We keep losing small fabricators who weld frames and brackets in batches. They want a robot welding cell they can set down with a fork truck on a plain floor, with no anchors, and move again next year. Please design it: a six-axis arm and a two-axis positioner table. We'd sell 500 a year. Build cost should stay near 30,000 euros without the control cabinet, which exists and gives 200 V three-phase.

The arm carries 20 kg, centred up to 100 mm in front of the tool flange, and its wrist centre reaches at least 1.7 m from the waist axis. When it welds, the torch is under 10 kg and a 12 kg wire feeder rides at the elbow on four M6 screws, 120 x 16 mm apart, with air and four signal wires. Hose packs are 40 mm across. I want 150 degrees/s on the main axes, 300 on the wrist, and 0.15 mm repeatability. The wrist must get through an opening 200 mm wide. The flange is ISO 9409-1-50-4-M6, and torch brackets have a 22 mm shank with a 6 mm key. The table is at least 700 mm across, takes 16 mm fixtures on a 50 mm grid, and is no higher than 1 m. It carries 200 kg, centred 100 mm above it, tilts 60 degrees each way and turns one and a half times end to end. Welding current is 300 A at 60% duty, and none of it may pass a bearing.

Keep it within 3.0 x 2.5 m with the arm parked, and under 1,000 kg. Leave a bay of 500 x 700 mm for the customer's power source. Expect spatter and grinding dust. We have a machine shop, gear cutting, fabrication and assembly. Foundries, forges, moulders, extruders, heat treaters, grinders and drive makers all deliver to us.

## Design

**Standing on a plain floor**

The first question is what keeps the arm upright. Stretched out level with 20 kg, it asks roughly 1,000 N m at the shoulder. On a small stand of its own, with feet 160 mm from the waist axis, only the base and turret hold it down: about 130 kg x 9.81 x 0.16 m = 200 N m. It would tip without anchors. If arm and positioner share one frame, the other 593 kg sits about 1.08 m behind that foot line and gives 6.3 kN m. So they share a frame, which also keeps their positions fixed when the cell is moved.

The frame is 100 x 100 x 5 mm square tube in S235, with two beams 2,500 mm long. The arm stands on two rails in front, and two more rails behind carry the deck of the power source's bay. If the shoulder's 2,000 N m peak went through two rails alone, the stress would be 2,000,000 / (2 x 55,000 mm³) = 18 MPa. Fourteen M16 levelling feet carry the frame, with the tubes 75 mm off the floor for forks. Eight thick pads, four on each of two welded stools, are faced so that the castings don't rock on weld distortion. The stools are then welded to the frame, so the pads' flatness is to be measured again after that.

**Reach against shoulder torque**

I take 150 mm from waist to shoulder, 770 mm to the elbow, then 960 mm forward and 100 mm up to the wrist. That reaches 150 + 770 + √(960² + 100²) = 1,885 mm.

At J2 the load asks 20 x 9.81 x 1.93 m = 379 N m. With the arm's own weight I estimate 995 N m, still to be tested. A 9 N m motor through 145:1 at 85% gives 1,109 N m, and the reducer is rated at 1,080. On that estimate it needs no balancer, but only with light castings. An iron lower arm with the same walls would add some 50 kg at 0.35 m, or 170 N m, and only 85 is spare. So the housings from the lower arm on are cast in A356-T6, while base and turret are iron. With a 10 kg torch and the feeder at the elbow, J2 needs about 915 N m.

The lower arm is bolted to its reducer by 15 M8 screws of 24 kN. Nine sit at 66 mm radius and six at 50, so friction of 0.15 holds 24 kN x 0.894 m x 0.15 = 3,200 N m. The washers press on the casting at 24,000 / 113 mm² = 212 MPa, above the yield of sand-cast A356-T6, about 165 MPa, so the preload must fall or the washers grow before settling under them is tested.

J3 needs 228 N m for the load and about 140 for forearm and wrist; it has 425. J1 carries no weight about its axis. Its 1,500 N m peak turns an estimated 180 kg m² at 8 rad/s², so full speed takes 0.35 s.

J1 and J3 have hollow reducers, and the cables pass on the axes. At J3, which turns 460 degrees, an outside loop would wrap round the arm.

**A wrist that goes into the work**

The load sits 200 mm from the J5 axis, which is 39 N m at J4 and J5. The simple J5 is a motor and strain-wave unit on its axis: 102 + 44 mm of drive beside a 91 mm wrist is 237 mm, too wide for the opening. Instead the J5 motor lies along the forearm. A 20:1 hypoid gearbox turns the drive to one cheek, and three spur gears carry it to the wrist, 73:1 in all. That gives 45 N m and a head 180 mm wide over its screws. J6 does fit in the wrist, with a 50:1 strain-wave unit rated at 25 N m.

For J4, a hollow reducer like J3's would be rated at 490 N m on an axis that needs 39, and the cost aim rules it out. Three spur stages, 118/17, 70/17 and 48/18, give 76:1 and 55 N m. At the 130 N m peak the last mesh carries 130 / 0.059 = 2,200 N, about 520 MPa at the root of the 17-tooth gear, so the gears are case-hardened 16MnCr5. The spindle runs in two 6010 bearings 87 mm apart. The front one sees about 3.8 kN against a static rating near 16.

Spur gears have play, and the brief wants 0.15 mm. I make the centres of the last meshes adjustable with eccentrics of 0.15 mm: two cups at J4, a pin and a sleeve at J5. By sum this leaves about 1.2 minutes of arc at J4 and 2 at J5, and the latter is 0.06 mm at the flange.

A 40 mm hose pack won't pass the spindle's 32 mm bore, so it runs outside, from the feeder's pad on the J4 gear case to a pad under the forearm. Only the wrist's servo cables pass through that bore.

**Work that leans, and current that must not stray**

With the tilt axis at the height of the work its torque would almost vanish, but the uprights would stand beside the table in the torch's way. I put the axis 237 mm below the table top. At 70 degrees the work asks 2,000 N x 0.337 m x sin 70° = 633 N m. The table, about 70 kg at 0.21 m, adds 136, and hub and reducer a few tens more. That suits the J2 motor and reducer, so J2, tilt and turn share one set, which serves the cost. Hanging the cradle from one upright would put some 3.5 kN at 0.215 m on one reducer's bearings. A second upright with a self-aligning bearing takes half of that, and its hollow trunnion lets the cables in.

The table is S355 plate, 800 mm across flats, with 16 mm holes on a 50 mm grid. A phenolic cup and bushes part its hub from the reducer, and a phenolic disc parts the torch from the tool flange. The current leaves by a copper ring and a 40 x 32 mm brush, at 300 / 12.8 = 23 A/cm², then by a 70 mm² cable.

**Making and building 500**

At this volume sand casting suits the housings: cores give the hollow arm, and patterns cost far less than dies. Seats are milled afterwards, in few holdings. The two hoods are moulded in ABS with 3.5 mm walls and 0.6 degrees of draft. Brackets and small plates are laser-cut. T6 treatment, stress relief of the table and tooth grinding are bought in.

The arm goes up from the base: J1 reducer, turret, J2 reducer, lower arm, then the elbow with the J3 reducer already in it. Forearm, wrist and J4 gears are built on a bench and join as one unit. The positioner is assembled on trestles. The arm's loom goes in just before the covers, under split clamps. At J1 the wires twist 170 degrees over 450 mm, or 380 degrees a metre. The connector plate comes off with its sockets wired, and the encoder batteries are changed from outside.

**Against the brief**

- Reach: met, 1,885 mm against 1,700.
- 20 kg payload: met by calculation at J3, J4 and J6, not yet shown at J2 and J5. J2 has only 8% in hand on estimated masses, and J5 13% before the wrist's own weight. Both must be worked out with the model's masses, and motor current must confirm them.
- Feeder, air and signal wires at the elbow: met, with M6 holes 120 x 16 mm apart, an air hose and four wires. The feeder's pad stands 5 mm above the hood behind it, so a flat-bottomed feeder fits too. With a pad 15 mm lower, the hood would be 10 mm in its way.
- Speeds: met for short moves, with 165 degrees/s or more on the main axes and 340 or more on the wrist. Lifting 20 kg at full stretch at 150 degrees/s takes 995 x 2.62 / 0.85 = 3.1 kW at J2, more than its motor's steady 2.5 kW. J3 likewise takes 368 x 2.62 / 0.83 = 1.2 kW, and its motor has 1 kW. The mean power of a welding cycle must be worked out, and the motors enlarged if it is higher.
- Repeatability of 0.15 mm: to be tested.
- 200 mm opening: met at 180 mm going straight in, without the hose pack. Rolling J4 inside needs about 220, so J4 must be set beforehand; the way in with the pack is still to be worked out.
- Flange and torch shank: met, with four M6 on a 50 mm circle, and a 22 mm bore with a 6 mm keyway.
- Hose pack: to be tested. It has a pad at each end, but it crosses J4 to J6 outside the arm and will limit how far they turn, so their travel with it must be worked out.
- Table: met, with 800 mm across, a top at 912 mm, 70 degrees of tilt each way and two turns in all. 200 kg is met by calculation.
- Welding current: met by layout; insulation to be tested.
- Floor space: met, 2.74 x 2.21 m, with the table tilted, a corner outward, and without plugs.
- Mass: 813 kg by estimate, to be weighed.
- No anchors: met by static calculation. At the weakest edge, front left, 593 kg x 9.81 x 0.7 m = 4.1 kN m holds against J2's 2,000 N m peak.
- Fork truck: met in height, with 63 mm free under the straps for forks of about 45. Fork length and the cell's centre of gravity are to be worked out.
- Bay: met, 562 x 746 mm between the edges of a welded deck. On bare rails, a power source narrower than their gap of 610 - 2 x 100 = 410 mm would drop between them, and any could slide off when the cell is carried. The deck is 5 mm thick: with 150 kg on a line along mid-gap, 400 mm of its length sees 1,470 N x 410 mm / 4 / 1,670 mm³ = 90 MPa. Its edges stand 50 mm high, and two lashing straps, which come with the cell, hook into their holes and hold the source down. The parts list doesn't have the straps yet, so they must be added before release.
- 200 V supply: met.
- Spatter and dust: to be tested. The gear rooms have oil seals, and the loom's open loop at the elbow has a spatter-proof jacket.
- Cost: not costed; drives, castings and machining must be priced against the 30,000 euros. The shared drives, the J4 spur train and the sand castings serve it.

Weak spots still open: J3, J4, J6 and the table's turn go more than once round, so they have software limits and no fixed stops, and the cabinet must be shown to hold those limits safely. The controller must also keep the arm off the beams in the last 25 degrees of J2's forward travel. The J1 hose bears 400 degrees a metre, so its margin is 5% and it needs a longer free run. The table hub's screws bear on phenolic and get only 12 kN each. With the same friction of 0.15 as at J2 they hold 12 kN x 0.894 m x 0.15 = 1,610 N m, so the controller must hold the turn drive, whose peak is 2,000 N m, to its rated 1,080. Its brake is outside that limit and can put 12 x 145 = 1,740 N m on them in an emergency stop, more than they hold. The hub therefore needs insulated pins into the reducer's dowel holes, and its slip is to be tested with a full table.

design.py (build123d, millimetres) builds the pieces and their assembly, and ends with product, the parts list, where each made piece names the folder of its shop programs. Its other words: bodies: what moves as one, the first standing still; joins: how the copies of a body hold; joints: a tree, each at 0 in the pose drawn; stops: copies that meet at the end of a range; couples: gears, screws, belts and cables; order: each copy with the way it comes from, and how far; show: about six seconds of the product at work; carries: the load of its use; yearly: how many are made in a year; spec: the ratings, loads, sizes and flows of such a product; turn: leaves its place by turning; drives: what moves each axis; tools: tool points with their payload; harnesses: wires and cables with their ends, holds and runs, cut to length. Part 1 of 5:

FILE: design.py
"""Six-axis long-arm welding robot with a two-axis table positioner on a common frame.

Each link has its own frame: x to the robot's right, y forward (along the forearm from the elbow on), z up.
An outline is a list of corners (u, v) or (u, v, radius); across x these are (y, z), across y (x, z), across z (x, y).
"""
import math
from collections import namedtuple
from functools import cache

from build123d import *


Motor = namedtuple("Motor", "side flange pilot pilot_h circle screw stator brake length coder shaft reach seat key key_length end_screw outlet")
Reducer = namedtuple("Reducer", "case flange neck neck_h spigot carrier length bore sun gears_at")
Hollow = namedtuple("Hollow", "sleeve tube hub gear_at circle screw module wheel pinion face bearing bearing_at seal seal_at")
Bore = namedtuple("Bore", "axis centre d mouth floor fit toward", defaults=[True, None])
Bolts = namedtuple("Bolts", "body places d length grip kind")


def hole_and_slot(bores):
    first, second = bores
    return [first, second._replace(toward=first.centre)]


def polar(r, angle, about=(0, 0)):
    return about[0] + r * math.cos(math.radians(angle)), about[1] + r * math.sin(math.radians(angle))


def circle(r, count, first=0, about=(0, 0)):
    return [polar(r, first + 360 * k / count, about) for k in range(count)]


def four(u, v, about=(0, 0)):
    return [(about[0] + a * u, about[1] + b * v) for a, b in ((-1, -1), (1, -1), (1, 1), (-1, 1))]


def box(u0, u1, v0, v1, r=0):
    return [(u0, v0, r), (u1, v0, r), (u1, v1, r), (u0, v1, r)]


def both_sides(half):
    """The outline that is symmetric about v, from its right half listed upward."""
    return [*half, *((-c[0], *c[1:]) for c in half[::-1])]


def above_below(half):
    """The outline that is symmetric about u, from its upper half listed to the right."""
    return [*((c[0], -c[1], *c[2:]) for c in half), *half[::-1]]


def spot(axis, uv, level):
    return Vector({"x": (level, *uv), "y": (uv[0], level, uv[1]), "z": (*uv, level)}[axis])


def seat(axis, uv, level, sense=1, turn=0):
    """The place of a round part whose z runs along that axis."""
    return Plane(spot(axis, uv, level), x_dir=spot(axis, polar(1, turn), 0), z_dir=spot(axis, O, sense)).location


def in_mesh(turn, teeth, toward, other):
    """How a gear of `other` teeth is turned to mesh with one of `teeth`, from which it lies at the angle `toward`."""
    return toward + 180 + 180 / other - (turn - toward) * teeth / other


# ---------------------------------------------------------------- axes and pose
O = (0, 0)
MOUNT = 300
SHOULDER = (150, 525)
ARM_LENGTH, ELBOW_OFFSET, FOREARM_LENGTH, FLANGE_OFFSET = 770, 100, 960, 100
POSE = {"J1": -11, "J2": -8, "J3": -67, "J4": -10, "J5": -15, "J6": 0, "tilt": 0, "turn": 0}
# Each axis's own travel; the controller also keeps the arm off itself and the frame. J1, J2, J5 and the tilt have a stop just past each end,
# and the others, which go more than once round, have the controller's limits alone
LIMITS = {"J1": (-170, 170), "J2": (-160, 90), "J3": (-170, 290), "J4": (-200, 200), "J5": (-140, 140), "J6": (-450, 450), "tilt": (-70, 70), "turn": (-360, 360)}
STAND_AT, PIVOT = (-703, 885), (0, 375)
ROLL, BEND = (0, ELBOW_OFFSET), (FOREARM_LENGTH, 0)

WORLD = Location()
BASE = Pos(0, 0, MOUNT)
TURRET = BASE * Rot(0, 0, POSE["J1"])
ARM = TURRET * Pos(0, *SHOULDER) * Rot(POSE["J2"], 0, 0)
ELBOW = ARM * Pos(0, 0, ARM_LENGTH) * Rot(POSE["J3"], 0, 0)
FORE = ELBOW * Pos(0, 0, ELBOW_OFFSET) * Rot(0, POSE["J4"], 0)
WRIST = FORE * Pos(0, FOREARM_LENGTH, 0) * Rot(POSE["J5"], 0, 0)
STAND = Pos(*STAND_AT, MOUNT)

# ---------------------------------------------------------------- standard sizes
PITCH = {3: 0.5, 4: 0.7, 5: 0.8, 6: 1, 8: 1.25, 10: 1.5, 12: 1.75, 16: 2}
CLEARANCE = {3: 3.4, 4: 4.5, 5: 5.5, 6: 6.6, 8: 9, 10: 11, 12: 13.5, 16: 18}
HEAD = {3: 5.5, 4: 7, 5: 8.5, 6: 10, 8: 13, 10: 16, 12: 18, 16: 24}
COUNTERBORE = {3: 6.5, 4: 8, 5: 10, 6: 11.5, 8: 15.5, 10: 18, 12: 20, 16: 32}
HEX_KEY = {3: 2.5, 4: 3, 5: 4, 6: 5, 8: 6, 10: 8, 12: 10, 16: 14}
SMALL_WASHER = {6: (6.4, 11, 1.6), 8: (8.4, 15, 1.6), 16: (17, 28, 2.5)}  # ISO 7092
CIRCLIPS = {30: (28.6, 1.6, 1.5), 50: (47, 2.15, 2)}  # DIN 471: the groove's diameter and width, and the ring's thickness
BEARINGS = {"6000": (10, 26, 8), "3906": (30, 47, 13), "2210": (50, 90, 23), "6010": (50, 80, 16), "6807": (35, 47, 7), "6810": (50, 65, 7), "6813": (65, 85, 10), "6910": (50, 72, 12)}
LEAD_IN, SLIP, TIGHT, DRAFT, SHEET, SHELL, CAST_SHELL, CLAMP_HOLE = 0.5, 0.04, 0.03, 1.5, 2, 3.5, 5, 6.6
SLOT_TRAVEL, SLOT_PLAY = 0.6, 0.02  # a piece that goes onto two dowels has a hole for one and a short slot for the other
EDGE_BREAK = 0.3  # cut edges that a hand meets are chamfered so much, or tumbled, and drawn square
PILOT_SLIP, RING_FIT, SEAL_FIT, END_FLOAT, SHIM = 0.16, 0.01, 0.2, 0.3, 0.5
# Teeth are ground thin by so many modules. The fine ones are those of the wrist's last meshes, whose centres are set by eccentrics
BACKLASH, FINE_BACKLASH, ECCENTRIC, ECCENTRIC_FIT = 0.02, 0.005, (0, 0.15), 0.02

# ---------------------------------------------------------------- bought drives
LARGE = Motor(130, 12, 110, 5, 145, 8, 136, 172, 200, 92, 19, 55, 30, 6, 25, 6, "round sockets")
MEDIUM = Motor(90, 10, 80, 4, 100, 6, 118, 152, 186, 76, 14, 32, 20, 5, 16, 5, "round sockets")
SMALL = Motor(60, 7, 50, 3, 70, 5, 52, 76, 102, 48, 9, 25, 20, 3, 14, 3, "sunk sockets")
LEADED = SMALL._replace(outlet="leads")
POWER_SOCKET_AT, SMALL_SOCKETS_AT, SMALL_SOCKETS_APART = 45, 30, 13
RV1 = Reducer(260, 53, 260, 53, 210, 190, 65, 58, 65, -21)
RV2 = Reducer(230, 31, 190, 55, 190, 160, 70, 26, 32, -15)
RV3 = Reducer(176, 19, 148, 40, 146, 132, 52, 45, 50, -16)
SPIGOT_H, SPUR_FACE, O_CORD, SOLID_RATIO, HOLLOW_RATIO = 5, 9, 2, 145, 36
HOLLOW1 = Hollow(65, 55, 104, 15, 90, 5, 2, 76, 20, 16, "6813", 44, (55, 72, 8), 60)
HOLLOW3 = Hollow(50, 42, 80, 12, 70, 4, 1.5, 78, 22, 12, "6810", 33, (42, 55, 7), 43)
COLLAR_WALL, COLLAR_FACE = 5, 2  # a centre gear's collar keeps its bearing in the seat, and faces the inner ring alone
RV1_CASE_HOLES = [polar(119, a) for a in (40, 60, 80, 195, 220, 245, 270, 295, 320)]
RV1_CARRIER_HOLES = [polar(76, a + b) for a in (60, 180, 300) for b in (-20, 0, 20)]
RV2_CASE_HOLES = circle(104, 12, 15)
RV2_CARRIER_HOLES = [polar(r, a + b) for a in (60, 180, 300) for r, b in ((66, -15), (66, 0), (66, 15), (50, -10), (50, 10))]
SUN_RECESS = (35, 4.5)  # diameter and depth, in the carrier's inner face, for the end of the input gear
RV2_DOWELS, RV2_GREASE, RV3_DOWELS = circle(66, 2, 30), (66, 116), circle(54, 2, 90)
J3_TOWARD = 110
RV3_CASE_HOLES, RV3_CARRIER_HOLES = circle(81.5, 8, J3_TOWARD + 22.5), circle(58, 8, 22.5)

# ---------------------------------------------------------------- frame
TUBE, TUBE_WALL, TUBE_R, CAP = 100, 5, 8, 3
STRAP_T, GUSSET_T, GUSSET, DECK_T, PAD_PLATE, PAD_T, PAD = 12, 10, 88, 5, 25, 20, 82
RAIL_Z = MOUNT - PAD_T - DECK_T - 1.5 * TUBE
STRAP_TOP = RAIL_Z - TUBE / 2
BEAM_ENDS, BEAM_GAUGE, RAIL_LENGTH = (-960, 1540), 510, 790
BEAM_Y = [STAND_AT[1] + s * BEAM_GAUGE / 2 for s in (-1, 1)]
STOOL_GAUGE, STOOL_TUBE_Y, REAR_BAY_X = 340, 160, 855
STRAP_OVER, FOOT_OUT = 145, 100
SHORT_STRAP_Y, LONG_STRAP_X, REAR_STRAP_Y = (-160, 150), (-910, -505, 1490), (1550, 1930)
BASE_HOLES, STAND_HOLES = four(162.5, 162.5), four(207, 240)
# Each stool is welded up alone, and its four pads are then faced and reamed in one holding. Two of them carry dowels
DOWEL, PAD_DOWEL = (10, 24), Bore("z", (-26, 0), 10, PAD_T, PAD_T - 13)
BASE_DOWELS, BED_DOWELS = (hole_and_slot(Bore("z", (s * (x + PAD_DOWEL.centre[0]), s * y), DOWEL[0], 0, 13) for s in (-1, 1)) for x, y in (BASE_HOLES[2], STAND_HOLES[2]))
STOOL_DECK, STAND_DECK = box(-215, 215, -209, 209, 6), box(-254, 254, -298, 298, 6)
# The power source stands on a deck between raised edges, whose holes take the hooks of two lashing straps
BAY_DECK, BAY_EDGE, BAY_EDGE_T, BAY_EDGE_HOLES = (293, 385), both_sides([(280, 0), (280, 50, 6)]), 6, [(-200, 32), (200, 32)]
SPLICE = both_sides([(70, -150), (130, -90), (130, 45)])

# ---------------------------------------------------------------- base
FOOT, FOOT_T, FOOT_RELIEF = box(-187, 187, -181, 197, 22), 20, 4
BARREL = [(0, 10), (172, 10), (172, FOOT_T + 0.5), (154, FOOT_T + 1.5, 16), (148, 241, 10), (134, 242), (133, 250), (0, 250)]
BARREL_FLAT, LEDGE_Z, RIB_TOP = 141, 145, 182
PANEL_Y, PANEL_T, PANEL = -181, 6, box(-110, 110, 6, 222, 10)
CONNECTOR_BOX, BOX_TOP = box(-116, 116, PANEL_Y - 8, -60, 8), 224
FRONT_BOSS, FRONT_BOSS_TOP = both_sides([(75, 110, 10), (40, 196, 25)]), 246
STOP_PAD, STOP_Z, STOP_Y = box(-44, 44, -176, -120, 10), 238, -162
BASE_CEILING, BASE_WINDOW = 205, box(-88, 100, 28, 194, 12)
EARTH_LUG, EARTH_Y = box(-150, -58, 160, 215, 8), (-70, -48)  # faces the window
J1_FACE = 305
BASE_SEAT = Bore("z", O, RV1.carrier, 250, J1_FACE - RV1.length)
BASE_THROAT = Bore("z", O, 52, BASE_SEAT.floor, BASE_CEILING - 1, False)
BASE_CLAMP_HOLES = four(168, 85)  # hold the casting on the mill
SOCKETS, SOCKET_CUT = [(-36, 142), (-36, 66)], (33, 18)
BATTERY_AT, BATTERY_CUT = (64, 122), (31, 36)
AIR_AT, AIR_GUARD_PATH, AIR_GUARD_HALF = (54, 44), [(-33, 26), (-33, SHEET / 2), (33, SHEET / 2), (33, 26)], 17
BOARD_AT, BOARD_SIZE, BOARD_HOLES, BOARD_T, SPACER_H = (0, -72), (90, 56), four(39, 22), 1.6, 8
ARM_AXES, ENCODER_CORES = ("J1", "J2", "J3", "J4", "J5", "J6"), ("+5V", "GND", "{}_DP", "{}_DN", "VBAT", "SCREEN")
USER_NETS = ["USER_24V", "USER_0V", "TORCH_HIT", "USER_OUT"]
SIGNAL_NETS = ["+5V", "GND", "+5V", "GND", *(core.format(j) for j in ARM_AXES for core in ENCODER_CORES[2:4]), *USER_NETS, "SCREEN"]
# The J1 stop's post is soft: it bends over to take up a runaway, and is then replaced
STOP_FOOT_T, STOP_BLOCK_T = 15, 25
STOP_BLOCK = both_sides([(36, 0), (36, STOP_FOOT_T), (12, STOP_FOOT_T, 4), (12, 65, 3)])

# ---------------------------------------------------------------- turret and shoulder hood
DISC_R, DECK_UNDER, DECK_Z = 135, 350, 384
DECK = [(-128, -139, 20), (106, -139, 14), (168, -86, 14), (168, 196, 14), (-76, 222, 6), (-76, 75, 10), (-128, 20, 20)]
J2_FACE, HOOD_RIM = -80, -40
UPRIGHT = [(0, 345, 3), (218, 345, 12), (240, 428, 40), (356, 710, 130), (26, 629, 10), (26, 444, 5), (0, 440, 5)]
SHOULDER_HOOD = [(-143, 300, 0), (185, 300, 0), (364, 713, 132), (-143, 588, 70)]
SHOULDER_CROWN = [(-88, 306, 0), (148, 306, 0), (292, 645, 86), (-88, 570, 40)]
HOOD_CREASE, HOOD_FACE, HOOD_HEM, CREASE_ROUND = 112, 171, DECK_Z + 1.5, 4
HOOD_SLOPE = math.degrees(math.atan2(SHOULDER_HOOD[2][1] - SHOULDER_HOOD[3][1], SHOULDER_HOOD[2][0] - SHOULDER_HOOD[3][0]))
HOOD_DRAFT, HOOD_SCREW_X, LUG_GAP = 0.6, -24, 0.35
HEM_LEAN = 3  # from the crease to the rim, where the mould's halves shut on each other
HOOD_TOP = polar(212, HOOD_SLOPE, SHOULDER_HOOD[3])
REAR_LUG_GAP = 0.8
REAR_LUGS = [box(-38, end, SHOULDER_HOOD[0][0] + SHELL + gap, -127.5, 3) for end, gap in ((-15, LUG_GAP), (32, REAR_LUG_GAP))]
SIDE_PLATE = [(-143, DECK_Z), (-1, DECK_Z), (-1, 442), (25, 446), (25, 629), (-143, 588, 70)]
LOOM_Y, LOOM_CLAMP_X = -90, -112
SIDE_WINDOW, SIDE_FOOT = box(LOOM_Y - 29, LOOM_Y + 27, DECK_Z + 9, 454, 4), 84
J1_MOTOR_AT = (HOLLOW1.module * (HOLLOW1.wheel + HOLLOW1.pinion) / 2, 0)
TURRET_UNDER = [Bore("z", O, RV1.spigot, J1_FACE, J1_FACE + 6), Bore("z", O, 164, J1_FACE + 6, 345, False), Bore("z", O, 85 - RING_FIT, 345, 359), Bore("z", O, 72 - RING_FIT, 359, 373),
                Bore("z", O, 62, 373, DECK_Z + 1, False)]
TURRET_ABOVE = [Bore("z", J1_MOTOR_AT, LARGE.pilot, DECK_Z, DECK_Z - 6), Bore("z", J1_MOTOR_AT, 50, DECK_Z - 6, 315, False)]
TURRET_LEFT = [Bore("x", SHOULDER, RV2.spigot, J2_FACE, J2_FACE + 8), Bore("x", SHOULDER, 44, J2_FACE + 8, HOOD_RIM - 5, False)]
TURRET_RIGHT = Bore("x", SHOULDER, LARGE.pilot, HOOD_RIM, HOOD_RIM - 6)
TURRET_CLAMP_HOLES = [(-105, -122), (100, -112), (145, 110), (60, 180)]  # hold the casting on the mill
GRIP_SLOT, GRIP_FLOOR = box(78, 178, 362, 378, 6.5), 160
# The eyes lift the bare arm; the frame goes on forks
LIFT_PLATE = both_sides([(92, -238, 8), (92, -150, 20), (124, -112, 10), (124, -78, 4)])
LIFT_T, LIFT_SCREWS, EYES, EYE_STUD = 12, both_sides([(78, -126), (114, -92)]), both_sides([(64, -209)]), {10: 17, 16: 27}
STOP_SHANK, STOP_NOSE, STOP_SLEEVE = (28, 30), (22, 28), 28  # diameters and lengths
STOP_LUG = both_sides([(36, 120, 4), (36, 190, 28)])
STOP_SOCKET = Bore("z", (0, -STOP_Y), STOP_SHANK[0], J1_FACE, J1_FACE + STOP_SHANK[1])
# The J2 buffer meets one of these lugs half a degree past each end of the travel
J2_LUG_X, J2_LUGS = (-99, -70), [[(-44, 360), (52, 360), (52, 432, 6), (24, 457.5, 8), (-42, 457.5, 6)], [(150, 352), (236, 352, 3), (240, 358.5, 3), (218, 390, 4), (175, 390, 20)]]
SIDE_NOTCH, SIDE_HOLE = box(-140, J2_LUG_X[1] + 3, -48, 10, 4), (-134, 466)

# ---------------------------------------------------------------- lower arm
ARM_PARTING = -166
ARM_WIDEST = both_sides([(118, -118, 117), (118, 85, 200), (85, 250, 200), (80, 600, 120), (98, 680, 120), (98, ARM_LENGTH + 98, 97)])
ARM_CREST, ARM_CREST_X = both_sides([(77, -77, 76), (77, 40, 130), (33, 235, 250), (30, 610, 120), (66, 700, 100), (66, ARM_LENGTH + 66, 65)]), -219
ARM_SIDE = [(-218, -130), (-112, -130), (-112, 122, 60), (-102, 215, 200), (-118, 580, 300), (-118, 880), (-206, 880), (-206, 690, 40), (-200, 660, 40), (-200, 180, 100), (-218, 80, 60)]
ARM_WALL, ARM_ROOM, CORE_HOLES, CORE_HOLE_D = 10, (122, 668), [(0, 240), (0, 550)], 40
CORE_PLUG_X = (-105, -118)
ARM_CLAMP_HOLES = [(y, z) for _, z in CORE_HOLES for y in (-10, 10)]  # hold the casting on the mill
TROUGH_X, TROUGH_HALF = -159, 31
TROUGH = [(-225, 55), (TROUGH_X, 190, 80), (TROUGH_X, 590, 60), (-225, 690)]
ARM_TOP, J3_BOSS, J3_BOSS_X = (0, ARM_LENGTH), 144, -209
J2_ADAPTER_T = 23
ARM_INSIDE = [Bore("x", O, 224, -112, -122, False), Bore("x", O, 194, -122, -138, False), Bore("x", O, RV2.carrier, -138, J2_FACE - RV2.length - J2_ADAPTER_T),
              Bore("x", ARM_TOP, 178, -118, -126, False), Bore("x", ARM_TOP, 152, -126, -141, False), Bore("x", ARM_TOP, RV3.carrier, -141, -150),
              Bore("x", ARM_TOP, 66, -150, J3_BOSS_X - 1, False), Bore("x", (-45, 165), 44, -102, -110, False), Bore("x", (68, 165), 16, -102, -109, False)]
BUFFER_SEAT, SPARE_SEAT = ARM_INSIDE[-2:]
J2_STOP_D, J2_STOP_FOOT, J2_STOP_H, J2_STOP_GRIP = 34, 8, 26, 17
GREASE_PLUGS = [polar(RV2_GREASE[0], RV2_GREASE[1] + 90), O]
GREASE_WAYS = [Bore("x", p, 6.75, ARM_INSIDE[2].floor, -206, False) for p in GREASE_PLUGS]
J2_DOWEL, J3_DOWEL = (10, 50), (8, 24)  # each carrier is centred by its seat and clocked by one dowel
J2_DOWELS = [Bore("x", (-v, u), J2_DOWEL[0], ARM_INSIDE[2].floor, ARM_INSIDE[2].floor - 15) for u, v in RV2_DOWELS[:1]]
J3_DOWELS = [Bore("x", (u, ARM_LENGTH + v), J3_DOWEL[0], ARM_INSIDE[5].floor, ARM_INSIDE[5].floor - 13) for u, v in RV3_DOWELS[:1]]
COVER_X, COVER_HALF, COVER_TIP_HALF = -200, 50, 42
COVER_PATH = [(-226, 190), (COVER_X - 1, 248), (COVER_X - 1, 552), (-226, 608)]
COVER_HOLES, COVER_TIES = four(39, 134, (0, 399)), [(15, 355), (15, 459)]
ARM_CLAMPS, JACKET_BEND = (290, 510), 55
JACKET_PATH = [(-179, 0, 470), (-179, 0, 586), (-345, 0, ARM_LENGTH), (-174, 0, ARM_LENGTH)]

# ---------------------------------------------------------------- elbow
J3_FACE, ELBOW_SIDE, WALL_REAR, WALL_FRONT, NOSE_FRONT = -98, -45, 108, 128, 190
ELBOW_HOOD = [(-93, -92, 88), (107.5, -92, 6), (107.5, 196, 6), (-88, 196, 72)]
ELBOW_CROWN, ELBOW_CREASE, ELBOW_FACE = [(-88, -36, 52), (104, -36, 6), (104, 192, 6), (-84, 192, 69)], 112, 167
ELBOW_WALL = [(-72, 5, 22), (45, 5, 30), (95, 55, 20), (163, 55, 8), (163, 192, 8), (-72, 192, 16)]
NOSE_ROOT = [(-72, 5, 22), (45, 5, 30), (95, 55, 20), (162, 55, 10), (162, 178, 12), (-72, 178, 18)]
NOSE_TIP = [(-68, 33, 20), (55, 33, 25), (100, 58, 20), (159, 58, 10), (159, 167, 12), (-68, 167, 18)]
HOOD_NOTCH = [(-60, 4), (50, 10), (96, 56), (ELBOW_FACE - SHELL, 60), (ELBOW_FACE - SHELL, 178), (-60, 190)]  # its edges lean 3 degrees for the mould
J3_MOTOR_AT = polar(HOLLOW3.module * (HOLLOW3.wheel + HOLLOW3.pinion) / 2, J3_TOWARD)
ELBOW_LEFT = [Bore("x", O, RV3.spigot, J3_FACE, -92), Bore("x", O, 126, -92, -67, False), Bore("x", O, 65 - RING_FIT, -67, -58), Bore("x", O, 55 - RING_FIT, -58, -48),
              Bore("x", O, 48, -48, ELBOW_SIDE + 1, False)]
ELBOW_RIGHT = [Bore("x", J3_MOTOR_AT, MEDIUM.pilot, ELBOW_SIDE, -50), Bore("x", J3_MOTOR_AT, 40, -50, -89, False)]
MODULE, FACE = 1, 14  # wrist gears
J4_WHEEL, J4_SECOND, J4_FIRST, COUNTER_TEETH, J4_PINION = 118, 70, 48, 17, 18
J4_TOWARD = (0, 20, 90)
SECOND_AT = polar(MODULE * (J4_WHEEL + COUNTER_TEETH) / 2, J4_TOWARD[0], ROLL)
FIRST_AT = polar(MODULE * (J4_SECOND + COUNTER_TEETH) / 2, J4_TOWARD[1], SECOND_AT)
J4_MOTOR_AT = polar(MODULE * (J4_FIRST + J4_PINION) / 2, J4_TOWARD[2], FIRST_AT)
REAR_BEARING_Y, J4_WHEEL_Y, GEAR_FLOOR, COUNTER_Y, COUNTER_LENGTH = 76, 147, 163, 120, 51
GEAR_ROOM = [(ROLL, 62), (SECOND_AT, 38), (FIRST_AT, 27), (J4_MOTOR_AT, 15)]
# The second countershaft runs in two eccentric cups. They are turned alike from outside until its mesh with the J4 wheel has no play, and two screws clamp each flange
CUP_AT, CUP_D, CUP_FLANGE, CUP_SUNK, CUP_PROUD = (SECOND_AT[0], SECOND_AT[1] - ECCENTRIC[1]), 32, 38, 3, 0.2
CUP_SCREWS, CUP_WASHER = circle(23, 2, 90, CUP_AT), (5.3, 15, 1.2)
REAR_CUP_SEAT, FRONT_CUP_SEAT = (Bore("y", CUP_AT, CUP_FLANGE + 0.2, *ends, False) for ends in ((REAR_BEARING_Y, WALL_REAR + CUP_SUNK), (NOSE_FRONT, NOSE_FRONT - CUP_SUNK)))
REAR_CUP, FRONT_CUP = (WALL_FRONT - WALL_REAR, COUNTER_Y - END_FLOAT - WALL_REAR), (NOSE_FRONT - GEAR_FLOOR, NOSE_FRONT - COUNTER_Y - COUNTER_LENGTH)  # to the rim, and to the bearing
SPINDLE_SEAT = 79.95  # 80 P7 for the 6010 bearings, which go into the warmed aluminium housings and stay tight at working heat
ELBOW_FRONT = [Bore("y", ROLL, SPINDLE_SEAT, WALL_FRONT, REAR_BEARING_Y - SHIM), Bore("y", ROLL, 73, REAR_BEARING_Y - SHIM, 66, False), Bore("y", J4_MOTOR_AT, 23, WALL_FRONT, WALL_REAR, False),
               Bore("y", FIRST_AT, 26 - RING_FIT, WALL_FRONT, COUNTER_Y - END_FLOAT), Bore("y", FIRST_AT, 21, COUNTER_Y - END_FLOAT, COUNTER_Y - 2, False), Bore("y", CUP_AT, CUP_D, WALL_FRONT, WALL_REAR + 1)]
ELBOW_BEHIND = Bore("y", J4_MOTOR_AT, SMALL.pilot, WALL_REAR, WALL_REAR + 4)
NOSE_BORES = [Bore("y", ROLL, SPINDLE_SEAT, GEAR_FLOOR, 179), Bore("y", ROLL, 72 - RING_FIT, 179, NOSE_FRONT + 1),
              Bore("y", CUP_AT, CUP_D, GEAR_FLOOR, NOSE_FRONT - 1), *(b for c in (FIRST_AT, J4_MOTOR_AT) for b in (Bore("y", c, 26 - RING_FIT, GEAR_FLOOR, 171), Bore("y", c, 21, 171, 173, False)))]
NOSE_DOWELS = [(-10, 22), (150, 112)]
FEEDER_SEAT, FEEDER_PAD, FEEDER_FRONT = 201, box(-40, 152, 160, 204, 4), 162  # the seat is 5 above the hood, for a flat-bottomed feeder
SERVICE_X, SERVICE_PLATE, USER_AT, OUTLET_AT = 163, box(108.5, 129, 78, 180, 3), (118, 99), (118, 136)
USER_WAY, USER_PORT = Bore("y", (138, USER_AT[1]), 9, WALL_REAR, USER_AT[0], False), Bore("x", USER_AT, 9, SERVICE_X, 133, False)
REAR_SEAL, REAR_SEAL_Y = (58, 80, 8), 94  # DIN 3760; it closes the J4 gear room toward the hood, and runs on the spindle's spacer
SPINDLE_END, SPINDLE_BORE, SPINDLE_KEY, COUNTER_KEY = 62, 32, (8, 14), (4, 12)

# ---------------------------------------------------------------- forearm and wrist
FORE_ROOT, CROTCH = 207, 853
FORE_TUBE = [(FORE_ROOT, 49), (590, 47)]
FORE_HEAD = [(620, -52, 46, 47.5, 42), (680, -68, 45, 51, 30), (745, -85, 44, 54, 18), (805, -85, 44, 54, 16), (CROTCH, -85, 44, 46, 10)]  # y, left, right, half height, corner
CHEEK_IN, CHEEK_OUT, CHEEK_FLOOR, SEAT_X = -47, -88, -70, 47
CHEEK = above_below([(735, 25, 16), (778, 57, 40), (986, 57, 30), (1018, 24, 30)])
CHEEK_POCKET = above_below([(782, 24, 12), (835, 48, 30), (1008, 48, 47)])
CHEEK_SCREWS = [(y, s * z) for y, z in ((744, 20), (790, 50), (855, 52.5), (923, 52.5), (982, 48.5), (1008, 23)) for s in (-1, 1)]
VENT_AT, VENT_GROOVE, VENT_FLOOR = (755, 0), box(750, 790, -4, 4, 3.5), CHEEK_OUT + 3
CROTCH_CHAMFER, HOSE_PAD, HOSE_PAD_Z = [(CROTCH + 1, 37), (CROTCH + 1, 55), (CROTCH - 15, 55)], box(0, 43, 790, 830, 6), -57
SEAT_PAD, MOTOR_WINDOW, WINDOW_FLOOR = box(662, CROTCH - 1, -46, 46, 12), box(672, 846, -32, 32, 8.5), -34
CABLE_COVER = above_below([(662, 46, 14), (860, 46, 100), (1001, 38, 37)])
CABLE_CROWN = above_below([(676, 36, 12), (860, 36, 100), (993, 30, 29)])
CABLE_ROOM = above_below([(682, 28, 10), (850, 28, 100), (994, 34, 32)])
CABLE_COVER_SCREWS, CABLE_COVER_GRIP = [(y, z) for y in (676, 740, 832) for z in (-38, 38)], 12
SCALLOPS = [[(*p, 6.3) for p in four(6.5, 10, (y, z + math.copysign(4, z)))] for y, z in CABLE_COVER_SCREWS]
SUPPORT_T, CABLE_COVER_X, GASKET_T, GEAR_COVER_T = 10, 85, 0.5, 4
SUPPORT_WINDOWS = [box(682, 724, -26, -5, 6.5), box(682, 724, 5, 26, 6.5), box(732, 846, -26, 26, 6.5)]
SUPPORT_DOWELS = [(704, 39), (822, -39)]
J5_WHEEL, J5_IDLER, J5_PINION, HYPOID_RATIO = 88, 90, 24, 20
IDLER_AT = (FOREARM_LENGTH - MODULE * (J5_WHEEL + J5_IDLER) / 2, 0)
J5_PINION_AT = (IDLER_AT[0] - MODULE * (J5_IDLER + J5_PINION) / 2, 0)
J5_GEARS_X, HYPOID_AXIS, HYPOID_INPUT, HYPOID_NOSE, IDLER_BEARING_AT, IDLER_BEARING_W = -72, 31, 30, (36, 34), -1, BEARINGS["3906"][2]
# The idler's eccentric pin is turned to close its mesh with the wheel, then the eccentric sleeve round the hypoid's nose to close the pinion's; their screws clamp both
SLEEVE_AT, PIN_AT = ((y, z - ECCENTRIC[1]) for y, z in (J5_PINION_AT, IDLER_AT))
SLEEVE_D, SLEEVE_COLLAR, J5_SHANK, J5_KEY = 42, (46, 2), (14, 36), (5, 25)
CHEEK_INSIDE = [Bore("x", BEND, 72 - RING_FIT, CHEEK_IN, -67), Bore("x", BEND, 66, -67, CHEEK_FLOOR - 1, False),
                Bore("x", SLEEVE_AT, SLEEVE_COLLAR[0] + 0.4, WINDOW_FLOOR, WINDOW_FLOOR - SLEEVE_COLLAR[1], False), Bore("x", SLEEVE_AT, SLEEVE_D, WINDOW_FLOOR - SLEEVE_COLLAR[1], CHEEK_FLOOR - 1)]
IDLER_SEAT, IDLER_GRIP = Bore("x", PIN_AT, 50, CHEEK_FLOOR, CHEEK_FLOOR + 6), 15
J5_PLUG_SEAT, J5_PLUG_WALL = Bore("y", (-77, 0), 16, 1018, 1016.5, False), 9
# A pin of the wrist runs in a groove of the cheek, whose ends stop J5 a degree past its travel
J5_STOP_R, J5_STOP_PIN, J5_GROOVE_W, J5_GROOVE_FLOOR, J5_GROOVE_END = 45, (8, 18), 9, CHEEK_IN - 5, LIMITS["J5"][1] + 0.4
SUPPORT_BORES = [Bore("x", BEND, 47 - RING_FIT, SEAT_X, 55 + SHIM), Bore("x", BEND, 43, 55 + SHIM, SEAT_X + SUPPORT_T + 1, False)]
WRIST_HALF, WRIST_REAR, WRIST_FRONT, ADAPTER_T = 45.5, -88, 30, 12
WRIST_ROOM = box(-32, 32, -32, 32, 8)
WRIST_THROAT, LEAD_GROOVE = Bore("x", O, 28, 55, 30, False), box(28, 37, -7, 7, 3)
WAVE_HOLES = [polar(39.5, a + b) for a in (0, 90, 180, 270) for b in (-18, 18)]
WAVE_LENGTH, WAVE_FLANGE = 44, 12
WAVE_PILOT, WAVE_MOUTH = 56, 50  # the wave generator goes in through the mouth on its motor
FLANGE_T = FLANGE_OFFSET - WRIST_FRONT - ADAPTER_T - WAVE_LENGTH
INSULATOR_T, HOLDER_T = 26, 34

# ---------------------------------------------------------------- positioner
BED_TOP, BED_FOOT_T, UPRIGHT_IN, DRIVE_OUT, IDLE_OUT = 50, 44, 215, 255, 283
BED_RAIL = [(-213, 15), (213, 15), (213, 250), (190, 250), (165, 90, 120), (-175, 90, 70), (-196, 190), (-213, 190)]
DRIVE_UPRIGHT = both_sides([(165, BED_TOP), (165, 330, 40), (95, 500, 90)])
IDLE_UPRIGHT = both_sides([(148, BED_TOP), (144, 355, 25), (70, 466, 80)])
IDLE_POCKET, IDLE_FLOOR = both_sides([(80, 66, 14), (80, 400, 20), (40, 436, 30)]), -240
IDLE_COVER, IDLE_COVER_H = both_sides([(90, 20, 6), (90, 405, 20), (46, 446, 30)]), 24
IDLE_BRIM = both_sides([(112, 16, 5), (112, 398, 25), (58, 463, 50)])
MOTOR_BOX, MOTOR_BOX_H, MOTOR_BOX_CHAMFER = both_sides([(102, 172, 14), (102, 462, 14)]), 288, [(474, 170), (560, 170), (560, 252)]
SOCKET_BOX, SOCKET_BOX_H, STAND_SOCKET = box(-90, 90, 58, 230, 12), 212, (-27, 114)
MOTOR_BRIM = both_sides([(121, BED_TOP + 2, 6), (121, 430, 10), (106, 468, 10)])
DRIVE_LUG = box(-189, -150, 213, 236, 4)
MOTOR_WALL = HOOD_RIM - J2_FACE
CRADLE_TOP, CRADLE_ENDS, CRADLE_ROOM, CRADLE_HALF = 425, (-175, 157), (-153, 120), 110
CRADLE_UNDER = CRADLE_TOP - MOTOR_WALL
CRADLE_END = [(0, 235, 45), *both_sides([(CRADLE_HALF, CRADLE_UNDER - 8, 10), (CRADLE_HALF, CRADLE_TOP, 4)])]
BELLY_COVER, BELLY_H = both_sides([(76, -149, 12), (102, -100, 20), (102, 45, 20), (70, 76, 16)]), 212
BELLY_BRIM, BELLY_NOTCH = box(-108, 108, -152, 98, 10), box(-26, 26, -160, -138, 3)
BRUSH_AT, TRUNNION_SEAT = (0, -145), 96
WELD_WAY = Bore("y", (54, 116), 24, UPRIGHT_IN, DRIVE_OUT + 1, False)
RETURN_AT, RETURN_HOLE, RETURN_PEG, RETURN_BUSH_T = (52, 114), 25, (17, 0), 4
BRUSH_SEAT, BRUSH_SCREWS = four(42, 14, BRUSH_AT), circle(32, 2)
# A lug of the cradle meets a buffered pin of the idle upright just past each end of the tilt, three degrees before the table would meet the bed
TILT_LUG, TILT_LUG_HALF = box(-201, -165, 258, 320, 4), 18
TILT_SOCKETS = [Bore("y", p, STOP_SHANK[0], -UPRIGHT_IN, -UPRIGHT_IN - STOP_SHANK[1]) for p in both_sides([(105, 372)])]
DRIVE_DOWELS, IDLE_DOWELS = (hole_and_slot(Bore("z", p, DOWEL[0], BED_TOP, BED_TOP + 13) for p in both_sides([at])) for at in ((83, 235), (60, -228)))
SEAT_DOWELS = [b._replace(floor=BED_TOP - 13, toward=None) for b in DRIVE_DOWELS + IDLE_DOWELS]
BED_CLAMP_HOLES = four(226, 184)  # hold the casting on the mill
TILT_OUTPUT = UPRIGHT_IN - RV2.length
DRIVE_INSIDE = [Bore("y", PIVOT, RV2.spigot, UPRIGHT_IN, UPRIGHT_IN + 8), Bore("y", PIVOT, 44, UPRIGHT_IN + 8, DRIVE_OUT - 5, False), Bore("y", (0, 85), 36, UPRIGHT_IN, DRIVE_OUT + 1, False)]
DRIVE_CLAMP_HOLES, IDLE_CLAMP_HOLES = four(72, 80, (0, 165)), four(60, 125, (0, 250))  # hold the uprights on the mill
DRIVE_OUTSIDE = Bore("y", PIVOT, LARGE.pilot, DRIVE_OUT, DRIVE_OUT - 6)
IDLE_INSIDE = [Bore("y", PIVOT, 90 + 2 * RING_FIT, -UPRIGHT_IN, IDLE_FLOOR - 1), Bore("y", (0, 92), 44, -UPRIGHT_IN, IDLE_FLOOR - 1, False)]  # the bearing floats in its bore
CRADLE_HUB = Bore("y", PIVOT, RV2.carrier, CRADLE_ENDS[1], TILT_OUTPUT)
CRADLE_TAIL = [Bore("y", PIVOT, 44, CRADLE_ENDS[0], -170), Bore("y", PIVOT, 40, -170, -132, False)]
CRADLE_ABOVE = [Bore("z", O, RV2.spigot, CRADLE_TOP, CRADLE_TOP - 8), Bore("z", O, 44, CRADLE_TOP - 8, CRADLE_UNDER + 5, False)]
CRADLE_BELOW = Bore("z", O, LARGE.pilot, CRADLE_UNDER, CRADLE_UNDER + 6)
TABLE_TOP, TABLE_FLATS, TABLE_H, TABLE_T, SKIRT_T, GRID, GRID_HOLE = 612, 800, 100, 13, 10, 50, 16  # holes of welding-table system 16
# An insulating cup and bushes part the table from its reducer, so that the welding current has no way but the collector ring and its brush
TABLE_INSULATOR_D, TABLE_INSULATOR_T, HUB_FLOOR, HUB_HOLE, BUSH_COLLAR, RING_R, RING_H = 172, 4, 20, 11, 2, 124, 54
HUB_Z, HUB_R, HUB_SUNK = CRADLE_TOP + RV2.length + TABLE_INSULATOR_T, 118, 3
HUB_H = TABLE_TOP - TABLE_T + HUB_SUNK - HUB_Z
TABLE_SEAT = Bore("z", O, 2 * HUB_R + PILOT_SLIP, 0, HUB_SUNK)
TABLE_DOWEL, HUB_DOWEL = Bore("z", (105, 0), 12, HUB_SUNK, TABLE_T + 3), Bore("z", (105, 0), 12, HUB_H, HUB_H - 16)
SKIRT_LENGTH = (TABLE_FLATS - 2 * SKIRT_T) * math.tan(math.pi / 8)
RIB_SPAN, RIB_H = (135, TABLE_FLATS / 2 - SKIRT_T), 60

# ---------------------------------------------------------------- cable holds
CLAMP_BORE, CLAMP_H, CLAMP_HOLES, GROMMET_T = 35, 40, [(0, -22.5), (0, 22.5)], 16
TIE_HALF, TIE_HOLES, TIE_AT, LONG_TIE_AT, LONG_TIES = 15, [(17, -8), (17, 8)], 46, 136, ("base", "turret", "elbow", "cradle", "weld")
CLIP_T, LEAD_CLIP, WELD_CLIP = 2, (4.8, 10, 4), (13.5, 15, 6)  # bore, width and screw
COIL_R = 23

# ---------------------------------------------------------------- where the drives sit
J1_UNIT = TURRET * seat("z", O, J1_FACE)
J1_CARRIER = BASE * seat("z", O, J1_FACE)
J2_UNIT = TURRET * seat("x", SHOULDER, J2_FACE)
J2_CARRIER = ARM * seat("x", O, J2_FACE, turn=90)
J2_ADAPTER = ARM * seat("x", O, ARM_INSIDE[2].floor)
J2_STOP = ARM * seat("x", BUFFER_SEAT.centre, BUFFER_SEAT.floor)
STOP_PINS = [("turret", TURRET * seat("z", STOP_SOCKET.centre, J1_FACE, -1)), *(("frame", STAND * seat("y", b.centre, b.mouth)) for b in TILT_SOCKETS)]
GROMMET = ARM * seat("x", ARM_TOP, -190)
J3_UNIT = ELBOW * seat("x", O, J3_FACE)
J3_CARRIER = ARM * seat("x", ARM_TOP, J3_FACE)
TILT_UNIT = STAND * seat("y", PIVOT, UPRIGHT_IN, turn=270)
TURN_UNIT = STAND * seat("z", O, CRADLE_TOP, -1)
HYPOID = FORE * seat("x", J5_PINION_AT, WINDOW_FLOOR)
ADAPTER = WRIST * seat("y", O, WRIST_FRONT)
WAVE = ADAPTER * Pos(0, 0, ADAPTER_T)
FLANGE = WAVE * Pos(0, 0, WAVE_LENGTH)
INSULATOR = FLANGE * Pos(0, 0, FLANGE_T)
HOLDER = INSULATOR * Pos(0, 0, INSULATOR_T)
SPINDLE = FORE * seat("y", O, 0)
HUB = STAND * Pos(0, 0, HUB_Z)
TABLE = STAND * Pos(0, 0, TABLE_TOP - TABLE_T)
TRUNNION = STAND * seat("y", PIVOT, CRADLE_ENDS[0], -1)
BELLY = STAND * Pos(0, 0, CRADLE_UNDER) * Rot(-90, 0, 0)
BRUSH = STAND * seat("z", BRUSH_AT, CRADLE_TOP)
BOARD = BASE * seat("z", BOARD_AT, BASE_CEILING - SPACER_H, -1)
BATTERY = BASE * seat("y", BATTERY_AT, PANEL_Y - PANEL_T, -1)
AIR_GUARD = BASE * seat("y", AIR_AT, PANEL_Y - PANEL_T, -1)
SOCKET_PLACES = [*(BASE * seat("y", s, PANEL_Y - PANEL_T, -1) for s in SOCKETS), STAND * seat("y", STAND_SOCKET, DRIVE_OUT + SOCKET_BOX_H)]
RETURN_SOCKET = STAND * seat("y", RETURN_AT, DRIVE_OUT + SOCKET_BOX_H)
SECOND_TURN = in_mesh(-POSE["J4"], J4_WHEEL, J4_TOWARD[0], COUNTER_TEETH)
FIRST_TURN = in_mesh(SECOND_TURN, J4_SECOND, J4_TOWARD[1], COUNTER_TEETH)
SECOND = ELBOW * seat("y", SECOND_AT, COUNTER_Y, 1, SECOND_TURN)
CUPS = {"Rear cup": ELBOW * seat("y", CUP_AT, WALL_REAR, 1, 180), "Front cup": ELBOW * seat("y", CUP_AT, NOSE_FRONT, -1)}
FIRST = ELBOW * seat("y", FIRST_AT, COUNTER_Y + COUNTER_LENGTH, -1, FIRST_TURN)
IDLER_TURN = in_mesh(0, J5_WHEEL, 180, J5_IDLER)
J5_GEAR = WRIST * seat("x", O, J5_GEARS_X, -1, -POSE["J5"])
IDLER = FORE * seat("x", IDLER_AT, J5_GEARS_X, -1, IDLER_TURN)
IDLER_PIN, SLEEVE = FORE * seat("x", PIN_AT, IDLER_SEAT.floor, -1, 180), FORE * seat("x", SLEEVE_AT, WINDOW_FLOOR, -1, 180)
J5_OUTPUT = FORE * seat("x", J5_PINION_AT, J5_GEARS_X, -1, in_mesh(IDLER_TURN, J5_IDLER, 180, J5_PINION))


def motor_at(size, body, link, axis, uv, level, sense, turn, rotor_turn=None):
    """A motor's size, its body, and the places of its case and its rotor."""
    return size, body, link * seat(axis, uv, level, sense, turn), link * seat(axis, uv, level, sense, turn if rotor_turn is None else rotor_turn)


MOTORS = {
    "J1": motor_at(LARGE, "turret", TURRET, "z", J1_MOTOR_AT, DECK_Z, 1, 270, in_mesh(0, HOLLOW1.wheel, 0, HOLLOW1.pinion)),
    "J2": motor_at(LARGE, "turret", TURRET, "x", SHOULDER, HOOD_RIM, 1, 270),
    "J3": motor_at(MEDIUM, "elbow", ELBOW, "x", J3_MOTOR_AT, ELBOW_SIDE, 1, 90, in_mesh(0, HOLLOW3.wheel, J3_TOWARD, HOLLOW3.pinion)),
    "J4": motor_at(SMALL, "elbow", ELBOW, "y", J4_MOTOR_AT, WALL_REAR, -1, 270, in_mesh(FIRST_TURN, J4_FIRST, J4_TOWARD[2], J4_PINION)),
    "J5": motor_at(SMALL, "forearm", FORE, "y", (WINDOW_FLOOR + HYPOID_AXIS, 0), J5_PINION_AT[0] - HYPOID_INPUT, -1, 0),
    "J6": motor_at(LEADED, "wrist", WRIST, "y", O, WRIST_FRONT, -1, 0),
    "Tilt": motor_at(LARGE, "frame", STAND, "y", PIVOT, DRIVE_OUT, 1, 180),
    "Turn": motor_at(LARGE, "cradle", STAND, "z", O, CRADLE_UNDER, -1, 180),
}
CLAMPS = [("turret", TURRET * seat("z", (LOOM_CLAMP_X, LOOM_Y), DECK_Z + SHEET, 1, 180)), *(("arm", ARM * seat("x", (0, z), TROUGH_X, -1, 90)) for z in ARM_CLAMPS)]
TIES = {
    "base": ("frame", BASE * seat("z", (-16, 0), BASE_CEILING, -1, 180)),
    "turret": ("turret", TURRET * seat("z", (0, 26), DECK_Z, 1, 90)),
    "elbow": ("elbow", ELBOW * seat("x", (0, -22), ELBOW_SIDE, 1, 270)),
    "roll": ("elbow", ELBOW * seat("x", (42, ELBOW_OFFSET - 7), ELBOW_SIDE, 1, 270)),
    "cradle": ("cradle", STAND * seat("z", (12, -105), CRADLE_UNDER, -1, 0)),
    "idle": ("frame", STAND * seat("y", (8, 175), IDLE_FLOOR, -1, 0)),
    "drive": ("frame", STAND * seat("y", (8, 85), UPRIGHT_IN, -1, 0)),
    "weld": ("frame", STAND * seat("y", (-38, 58), UPRIGHT_IN, -1, 90)),
}
LEAD_CLIP_AT = FORE * seat("x", (880, LEAD_CLIP[1] - COIL_R), SEAT_X + SUPPORT_T, 1, 270)
WRIST_BUSH = WRIST * seat("x", O, 42)
WELD_CLIPS = [*(STAND * seat("x", (y, 402), CRADLE_HALF, 1, 270) for y in (-65, 55)), STAND * seat("y", (0, 283), CRADLE_ROOM[1], -1, 270)]


# ---------------------------------------------------------------- screws
def bolts(body, link, axis, level, sense, points, d, length, grip, kind="ISO4762"):
    """Screws that pass `grip` of one piece and enter another at `level`; their heads lie toward `sense`."""
    return Bolts(body, [link * seat(axis, p, level, sense) for p in points], d, length, grip, kind)


def hood_screw(body, place, rise, gap=LUG_GAP):
    """A button-head screw on a hood's drafted wall, `rise` from its rim."""
    return Bolts(body, [place * Pos(0, 0, -SHELL - gap)], 5, 12, SHELL + gap - (rise - 4) * math.tan(math.radians(HOOD_DRAFT)), "ISO7380")


# Each gear room has a way in and a way out for grease, shut by sunk plugs: the body, the mouths and the length of the ways
PORTS = {
    "J1 grease plug": ("turret", [TURRET * Rot(0, 0, a) * seat("x", (0, J1_FACE + 21), DISC_R + 0.5) for a in (7, 187)], 55),
    "J3 grease plug": ("elbow", [ELBOW * Rot(a, 0, 0) * seat("y", (J3_FACE + 14, 0), 91.5) for a in (20, 200)], 30),
    "J4 grease plug": ("elbow", [ELBOW * seat("y", (84, ELBOW_OFFSET + z), NOSE_FRONT + 1) for z in (-28, 28)], 29),
    "Tilt grease plug": ("frame", [STAND * Pos(0, 0, PIVOT[1]) * Rot(0, a, 0) * seat("z", (0, UPRIGHT_IN + 10), 136) for a in (-67.5, 67.5)], 58),
    "Turn grease plug": ("cradle", [STAND * seat("x", (0, CRADLE_TOP - 10.5), s * (CRADLE_HALF + 2), s) for s in (-1, 1)], 34),
}
# Cap screws are of class 12.9 and go in with thread-locker, plugs with sealant. Where no O-ring or gasket closes a face of a gear room
# (under carrier screws, the J4 gear case and motor, the hypoid case), it is laid with liquid gasket
BOLTS = {
    **{name: Bolts(body, mouths, 8, 8, -3, "ISO4026") for name, (body, mouths, _) in PORTS.items()},
    "Base screw": bolts("frame", BASE, "z", 0, 1, BASE_HOLES, 16, 35, FOOT_T - 2),
    "Panel screw": bolts("frame", BASE, "y", PANEL_Y, -1, four(94, 96, (0, 112)), 8, 20, PANEL_T),
    "Stop screw": bolts("frame", BASE, "z", STOP_Z, 1, [(-26, STOP_Y), (26, STOP_Y)], 10, 35, STOP_FOOT_T),
    "Socket screw": Bolts("frame", [s * Pos(*p) for s in SOCKET_PLACES[:2] for p in four(42, 21)], 4, 10, 5, "ISO4762"),
    "Battery screw": bolts("frame", BATTERY, "z", 0, 1, four(29, 46), 4, 10, 5),
    "Battery cap screw": bolts("frame", BATTERY, "z", 5, 1, [O], 4, 16, 6),
    "Air guard screw": bolts("frame", AIR_GUARD, "z", 0, 1, circle(20, 2), 4, 8, SHEET, "ISO7380"),
    "Board screw": bolts("frame", BOARD, "z", -SPACER_H, 1, BOARD_HOLES, 3, 16, SPACER_H + BOARD_T),
    "J1 carrier screw": bolts("frame", J1_CARRIER, "z", -RV1.length, 1, RV1_CARRIER_HOLES, 12, 50, 30),
    "J1 case screw": bolts("turret", J1_UNIT, "z", 0, 1, RV1_CASE_HOLES, 8, 75, 60),

    "J1 gear screw": bolts("J1 centre gear", J1_UNIT, "z", HOLLOW1.gear_at, 1, circle(HOLLOW1.circle / 2, 6), HOLLOW1.screw, 25, HOLLOW1.face),
    "Lifting plate screw": bolts("turret", TURRET, "z", DECK_UNDER, -1, LIFT_SCREWS, 8, 30, LIFT_T),
    "Side plate screw": bolts("turret", TURRET, "z", DECK_Z, 1, [(-56, -30), (-70, -126)], 6, 12, SHEET),
    "Hood top screw": hood_screw("turret", TURRET * Pos(HOOD_SCREW_X, *HOOD_TOP) * Rot(HOOD_SLOPE, 0, 0), HOOD_SCREW_X - HOOD_RIM),
    "Hood rear screw": hood_screw("turret", TURRET * seat("y", (19, 420), SHOULDER_HOOD[0][0], -1), 19 - HOOD_RIM, REAR_LUG_GAP),
    "Hood lower screw": hood_screw("turret", TURRET * seat("y", (-27, 418), SHOULDER_HOOD[0][0], -1), -27 - HOOD_RIM),
    "Hood upper screw": hood_screw("turret", TURRET * seat("y", (-27, 434), SHOULDER_HOOD[0][0], -1), -27 - HOOD_RIM),
    "J2 case screw": bolts("turret", J2_UNIT, "z", 0, -1, RV2_CASE_HOLES, 8, 45, RV2.flange),
    "J2 carrier screw": bolts("arm", J2_CARRIER, "z", -RV2.length, -1, RV2_CARRIER_HOLES, 8, 70, 56),
    "J2 grease plug": bolts("arm", ARM, "x", -218, -1, GREASE_PLUGS, 8, 10, 0, "ISO7380"),
    "J2 stop screw": bolts("arm", J2_STOP, "z", 0, 1, [O], 8, 30, J2_STOP_GRIP),
    "Spare stop plug": bolts("arm", ARM, "x", SPARE_SEAT.floor, 1, [SPARE_SEAT.centre], 8, 10, 0, "ISO7380"),
    "Loom cover screw": bolts("arm", ARM, "x", COVER_X, -1, COVER_HOLES, 6, 12, SHEET),
    "J3 case screw": bolts("elbow", J3_UNIT, "z", 0, -1, RV3_CASE_HOLES, 6, 35, RV3.flange),
    "J3 carrier screw": bolts("arm", J3_CARRIER, "z", -RV3.length, -1, RV3_CARRIER_HOLES, 8, 60, 46),
    "J3 gear screw": bolts("J3 centre gear", J3_UNIT, "z", HOLLOW3.gear_at, 1, circle(HOLLOW3.circle / 2, 6), HOLLOW3.screw, 20, HOLLOW3.face),
    "Elbow hood screw": hood_screw("elbow", ELBOW * seat("z", (HOOD_SCREW_X, 26), ELBOW_HOOD[0][1], -1), HOOD_SCREW_X - ELBOW_SIDE),
    "Elbow face screw": bolts("elbow", ELBOW, "x", ELBOW_FACE - SHELL, 1, [(88, 85)], 5, 12, SHELL, "ISO7380"),
    "Service plate screw": bolts("elbow", ELBOW, "x", SERVICE_X, 1, [(USER_AT[0], z) for z in (84, 172)], 4, 8, SHEET, "ISO7380"),
    "Gear case screw": bolts("elbow", ELBOW, "y", WALL_FRONT, 1, [(-52, 152), (52, 154), (147, 154), (147, 70), (48, 46), (-51, 48)], 6, 60, 48),
    "Rear cup screw": bolts("elbow", ELBOW, "y", WALL_REAR, -1, CUP_SCREWS, 5, 12, CUP_PROUD + CUP_WASHER[2]),
    "Front cup screw": bolts("elbow", ELBOW, "y", NOSE_FRONT, 1, CUP_SCREWS, 5, 12, CUP_PROUD + CUP_WASHER[2]),
    "Spindle screw": bolts("forearm", SPINDLE, "z", FORE_ROOT, -1, circle(41.5, 12, 15), 5, 20, 10),
    "Hypoid screw": bolts("forearm", HYPOID, "z", 0, -1, four(14, 24), 5, 35, 27),
    "Idler screw": bolts("forearm", FORE, "x", IDLER_SEAT.floor, -1, [PIN_AT], 8, 30, IDLER_GRIP),
    "J5 grease plug": bolts("forearm", FORE, "y", J5_PLUG_SEAT.floor, 1, [J5_PLUG_SEAT.centre], 8, 8, 1, "ISO7380"),
    "J5 wheel screw": bolts("wrist", J5_GEAR, "z", 2, 1, circle(17, 6), 6, 16, 5.5),
    "Gear cover screw": bolts("forearm", FORE, "x", CHEEK_OUT, -1, CHEEK_SCREWS, 4, 12, GASKET_T + GEAR_COVER_T, "ISO7380"),
    "J5 vent plug": bolts("forearm", FORE, "x", CHEEK_OUT - GASKET_T - GEAR_COVER_T, -1, [VENT_AT], 4, 5, 0, "ISO7380"),
    "Support screw": bolts("forearm", FORE, "x", SEAT_X, 1, four(40, 39, (762, 0)), 5, 16, 4.5),
    "Cable cover screw": bolts("forearm", FORE, "x", SEAT_X + SUPPORT_T, 1, CABLE_COVER_SCREWS, 5, 20, CABLE_COVER_GRIP),
    "Strain wave screw": bolts("wrist", ADAPTER, "z", 0, 1, WAVE_HOLES, 4, 35, ADAPTER_T + WAVE_FLANGE),
    "Flange screw": bolts("flange", FLANGE, "z", 0, 1, circle(23, 8, 22.5), 4, 16, 9),
    "Insulator screw": bolts("flange", INSULATOR, "z", 0, 1, circle(25, 4, 45), 6, 20, 10),  # ISO 9409-1-50-4-M6
    "Holder screw": bolts("flange", HOLDER, "z", 0, 1, [polar(20, a) for a in (80, 180, 280)], 6, 40, 24),
    "Torch set screw": Bolts("flange", [HOLDER * Rot(0, 0, a) * seat("x", (0, 18), 29) for a in (130, 230)], 8, 16, -1.5, "ISO4026"),
    "Stand screw": bolts("frame", STAND, "z", 0, 1, STAND_HOLES, 16, 55, BED_FOOT_T - 9),
    "Drive upright screw": bolts("frame", STAND, "z", BED_TOP, -1, [(x, 235) for x in (-115, -50, 50, 115)], 12, 45, 25),
    "Idle upright screw": bolts("frame", STAND, "z", BED_TOP, -1, four(120, 17, (0, -249)), 12, 45, 25),
    "Tilt case screw": bolts("frame", TILT_UNIT, "z", 0, -1, RV2_CASE_HOLES, 8, 45, RV2.flange),
    "Tilt carrier screw": bolts("cradle", TILT_UNIT, "z", -RV2.length, -1, [p for p in RV2_CARRIER_HOLES if p[0] > 0], 8, 40, TILT_OUTPUT - CRADLE_ROOM[1]),
    "Turn case screw": bolts("cradle", TURN_UNIT, "z", 0, -1, RV2_CASE_HOLES, 8, 45, RV2.flange),
    "Turn carrier screw": bolts("table", TURN_UNIT, "z", -RV2.length, -1, RV2_CARRIER_HOLES, 8, 40, TABLE_INSULATOR_T + HUB_FLOOR + BUSH_COLLAR),
    "Ring screw": Bolts("table", [HUB * Rot(0, 0, a) * seat("x", (0, RING_H - 13), HUB_R) for a in range(45, 360, 90)], 5, 16, RING_R - HUB_R, "ISO7380"),
    "Trunnion screw": bolts("cradle", TRUNNION, "z", 0, 1, circle(36, 6), 6, 25, 12),
    "Table screw": bolts("table", TABLE, "z", HUB_SUNK, 1, four(1.5 * GRID, 1.5 * GRID), 12, 30, TABLE_T - HUB_SUNK),
    "Belly screw": bolts("cradle", BELLY, "y", 0, 1, both_sides([(98, -141), (92, 86)]), 6, 16, CAST_SHELL),
    "Idle cover screw": bolts("frame", STAND, "y", -IDLE_OUT, -1, both_sides([(102, 60), (102, 155), (102, 250), (102, 392), (36, 454)]), 6, 16, CAST_SHELL),
    "Motor box screw": bolts("frame", STAND, "y", DRIVE_OUT, 1, both_sides([(112, 90), (112, 250), (112, 410)]), 6, 16, CAST_SHELL),
    "Stand socket screw": bolts("frame", SOCKET_PLACES[2], "z", -CAST_SHELL, 1, four(42, 21), 4, 16, CAST_SHELL + 5),
    "Base earth screw": bolts("frame", BASE, "y", EARTH_Y[0], -1, [(-72, 176)], 6, 12, 1),
    "Stand earth screw": bolts("frame", STAND, "y", DRIVE_OUT, 1, [(0, 170)], 6, 12, 1),
    "Brush screw": bolts("cradle", BRUSH, "z", 0, 1, BRUSH_SCREWS, 6, 20, 8),
    "Weld clip screw": Bolts("cradle", WELD_CLIPS, 6, 12, CLIP_T, "ISO4762"),
    "Lead clip screw": Bolts("forearm", [LEAD_CLIP_AT], 4, 10, CLIP_T, "ISO7380"),
    **{f"{j} motor screw": bolts(body, case, "z", 0, 1, circle(m.circle / 2, 4, 45), m.screw, {8: 25, 6: 20, 5: 16}[m.screw], m.flange) for j, (m, body, case, _) in MOTORS.items()},
    **{f"{j} draw screw": bolts(f"{j} rotor", rotor, "z", -m.reach, -1, [O], m.end_screw, 16, 4) for j, (m, _, _, rotor) in MOTORS.items() if m in (LARGE, MEDIUM, LEADED)},
    "J4 draw screw": bolts("J4 rotor", MOTORS["J4"][3], "z", -SMALL.reach, -1, [O], SMALL.end_screw, 30, 21),
    "Turret clamp screw": bolts(*CLAMPS[0], "z", -SHEET, 1, CLAMP_HOLES, 5, 45, CLAMP_H - 6 + SHEET),
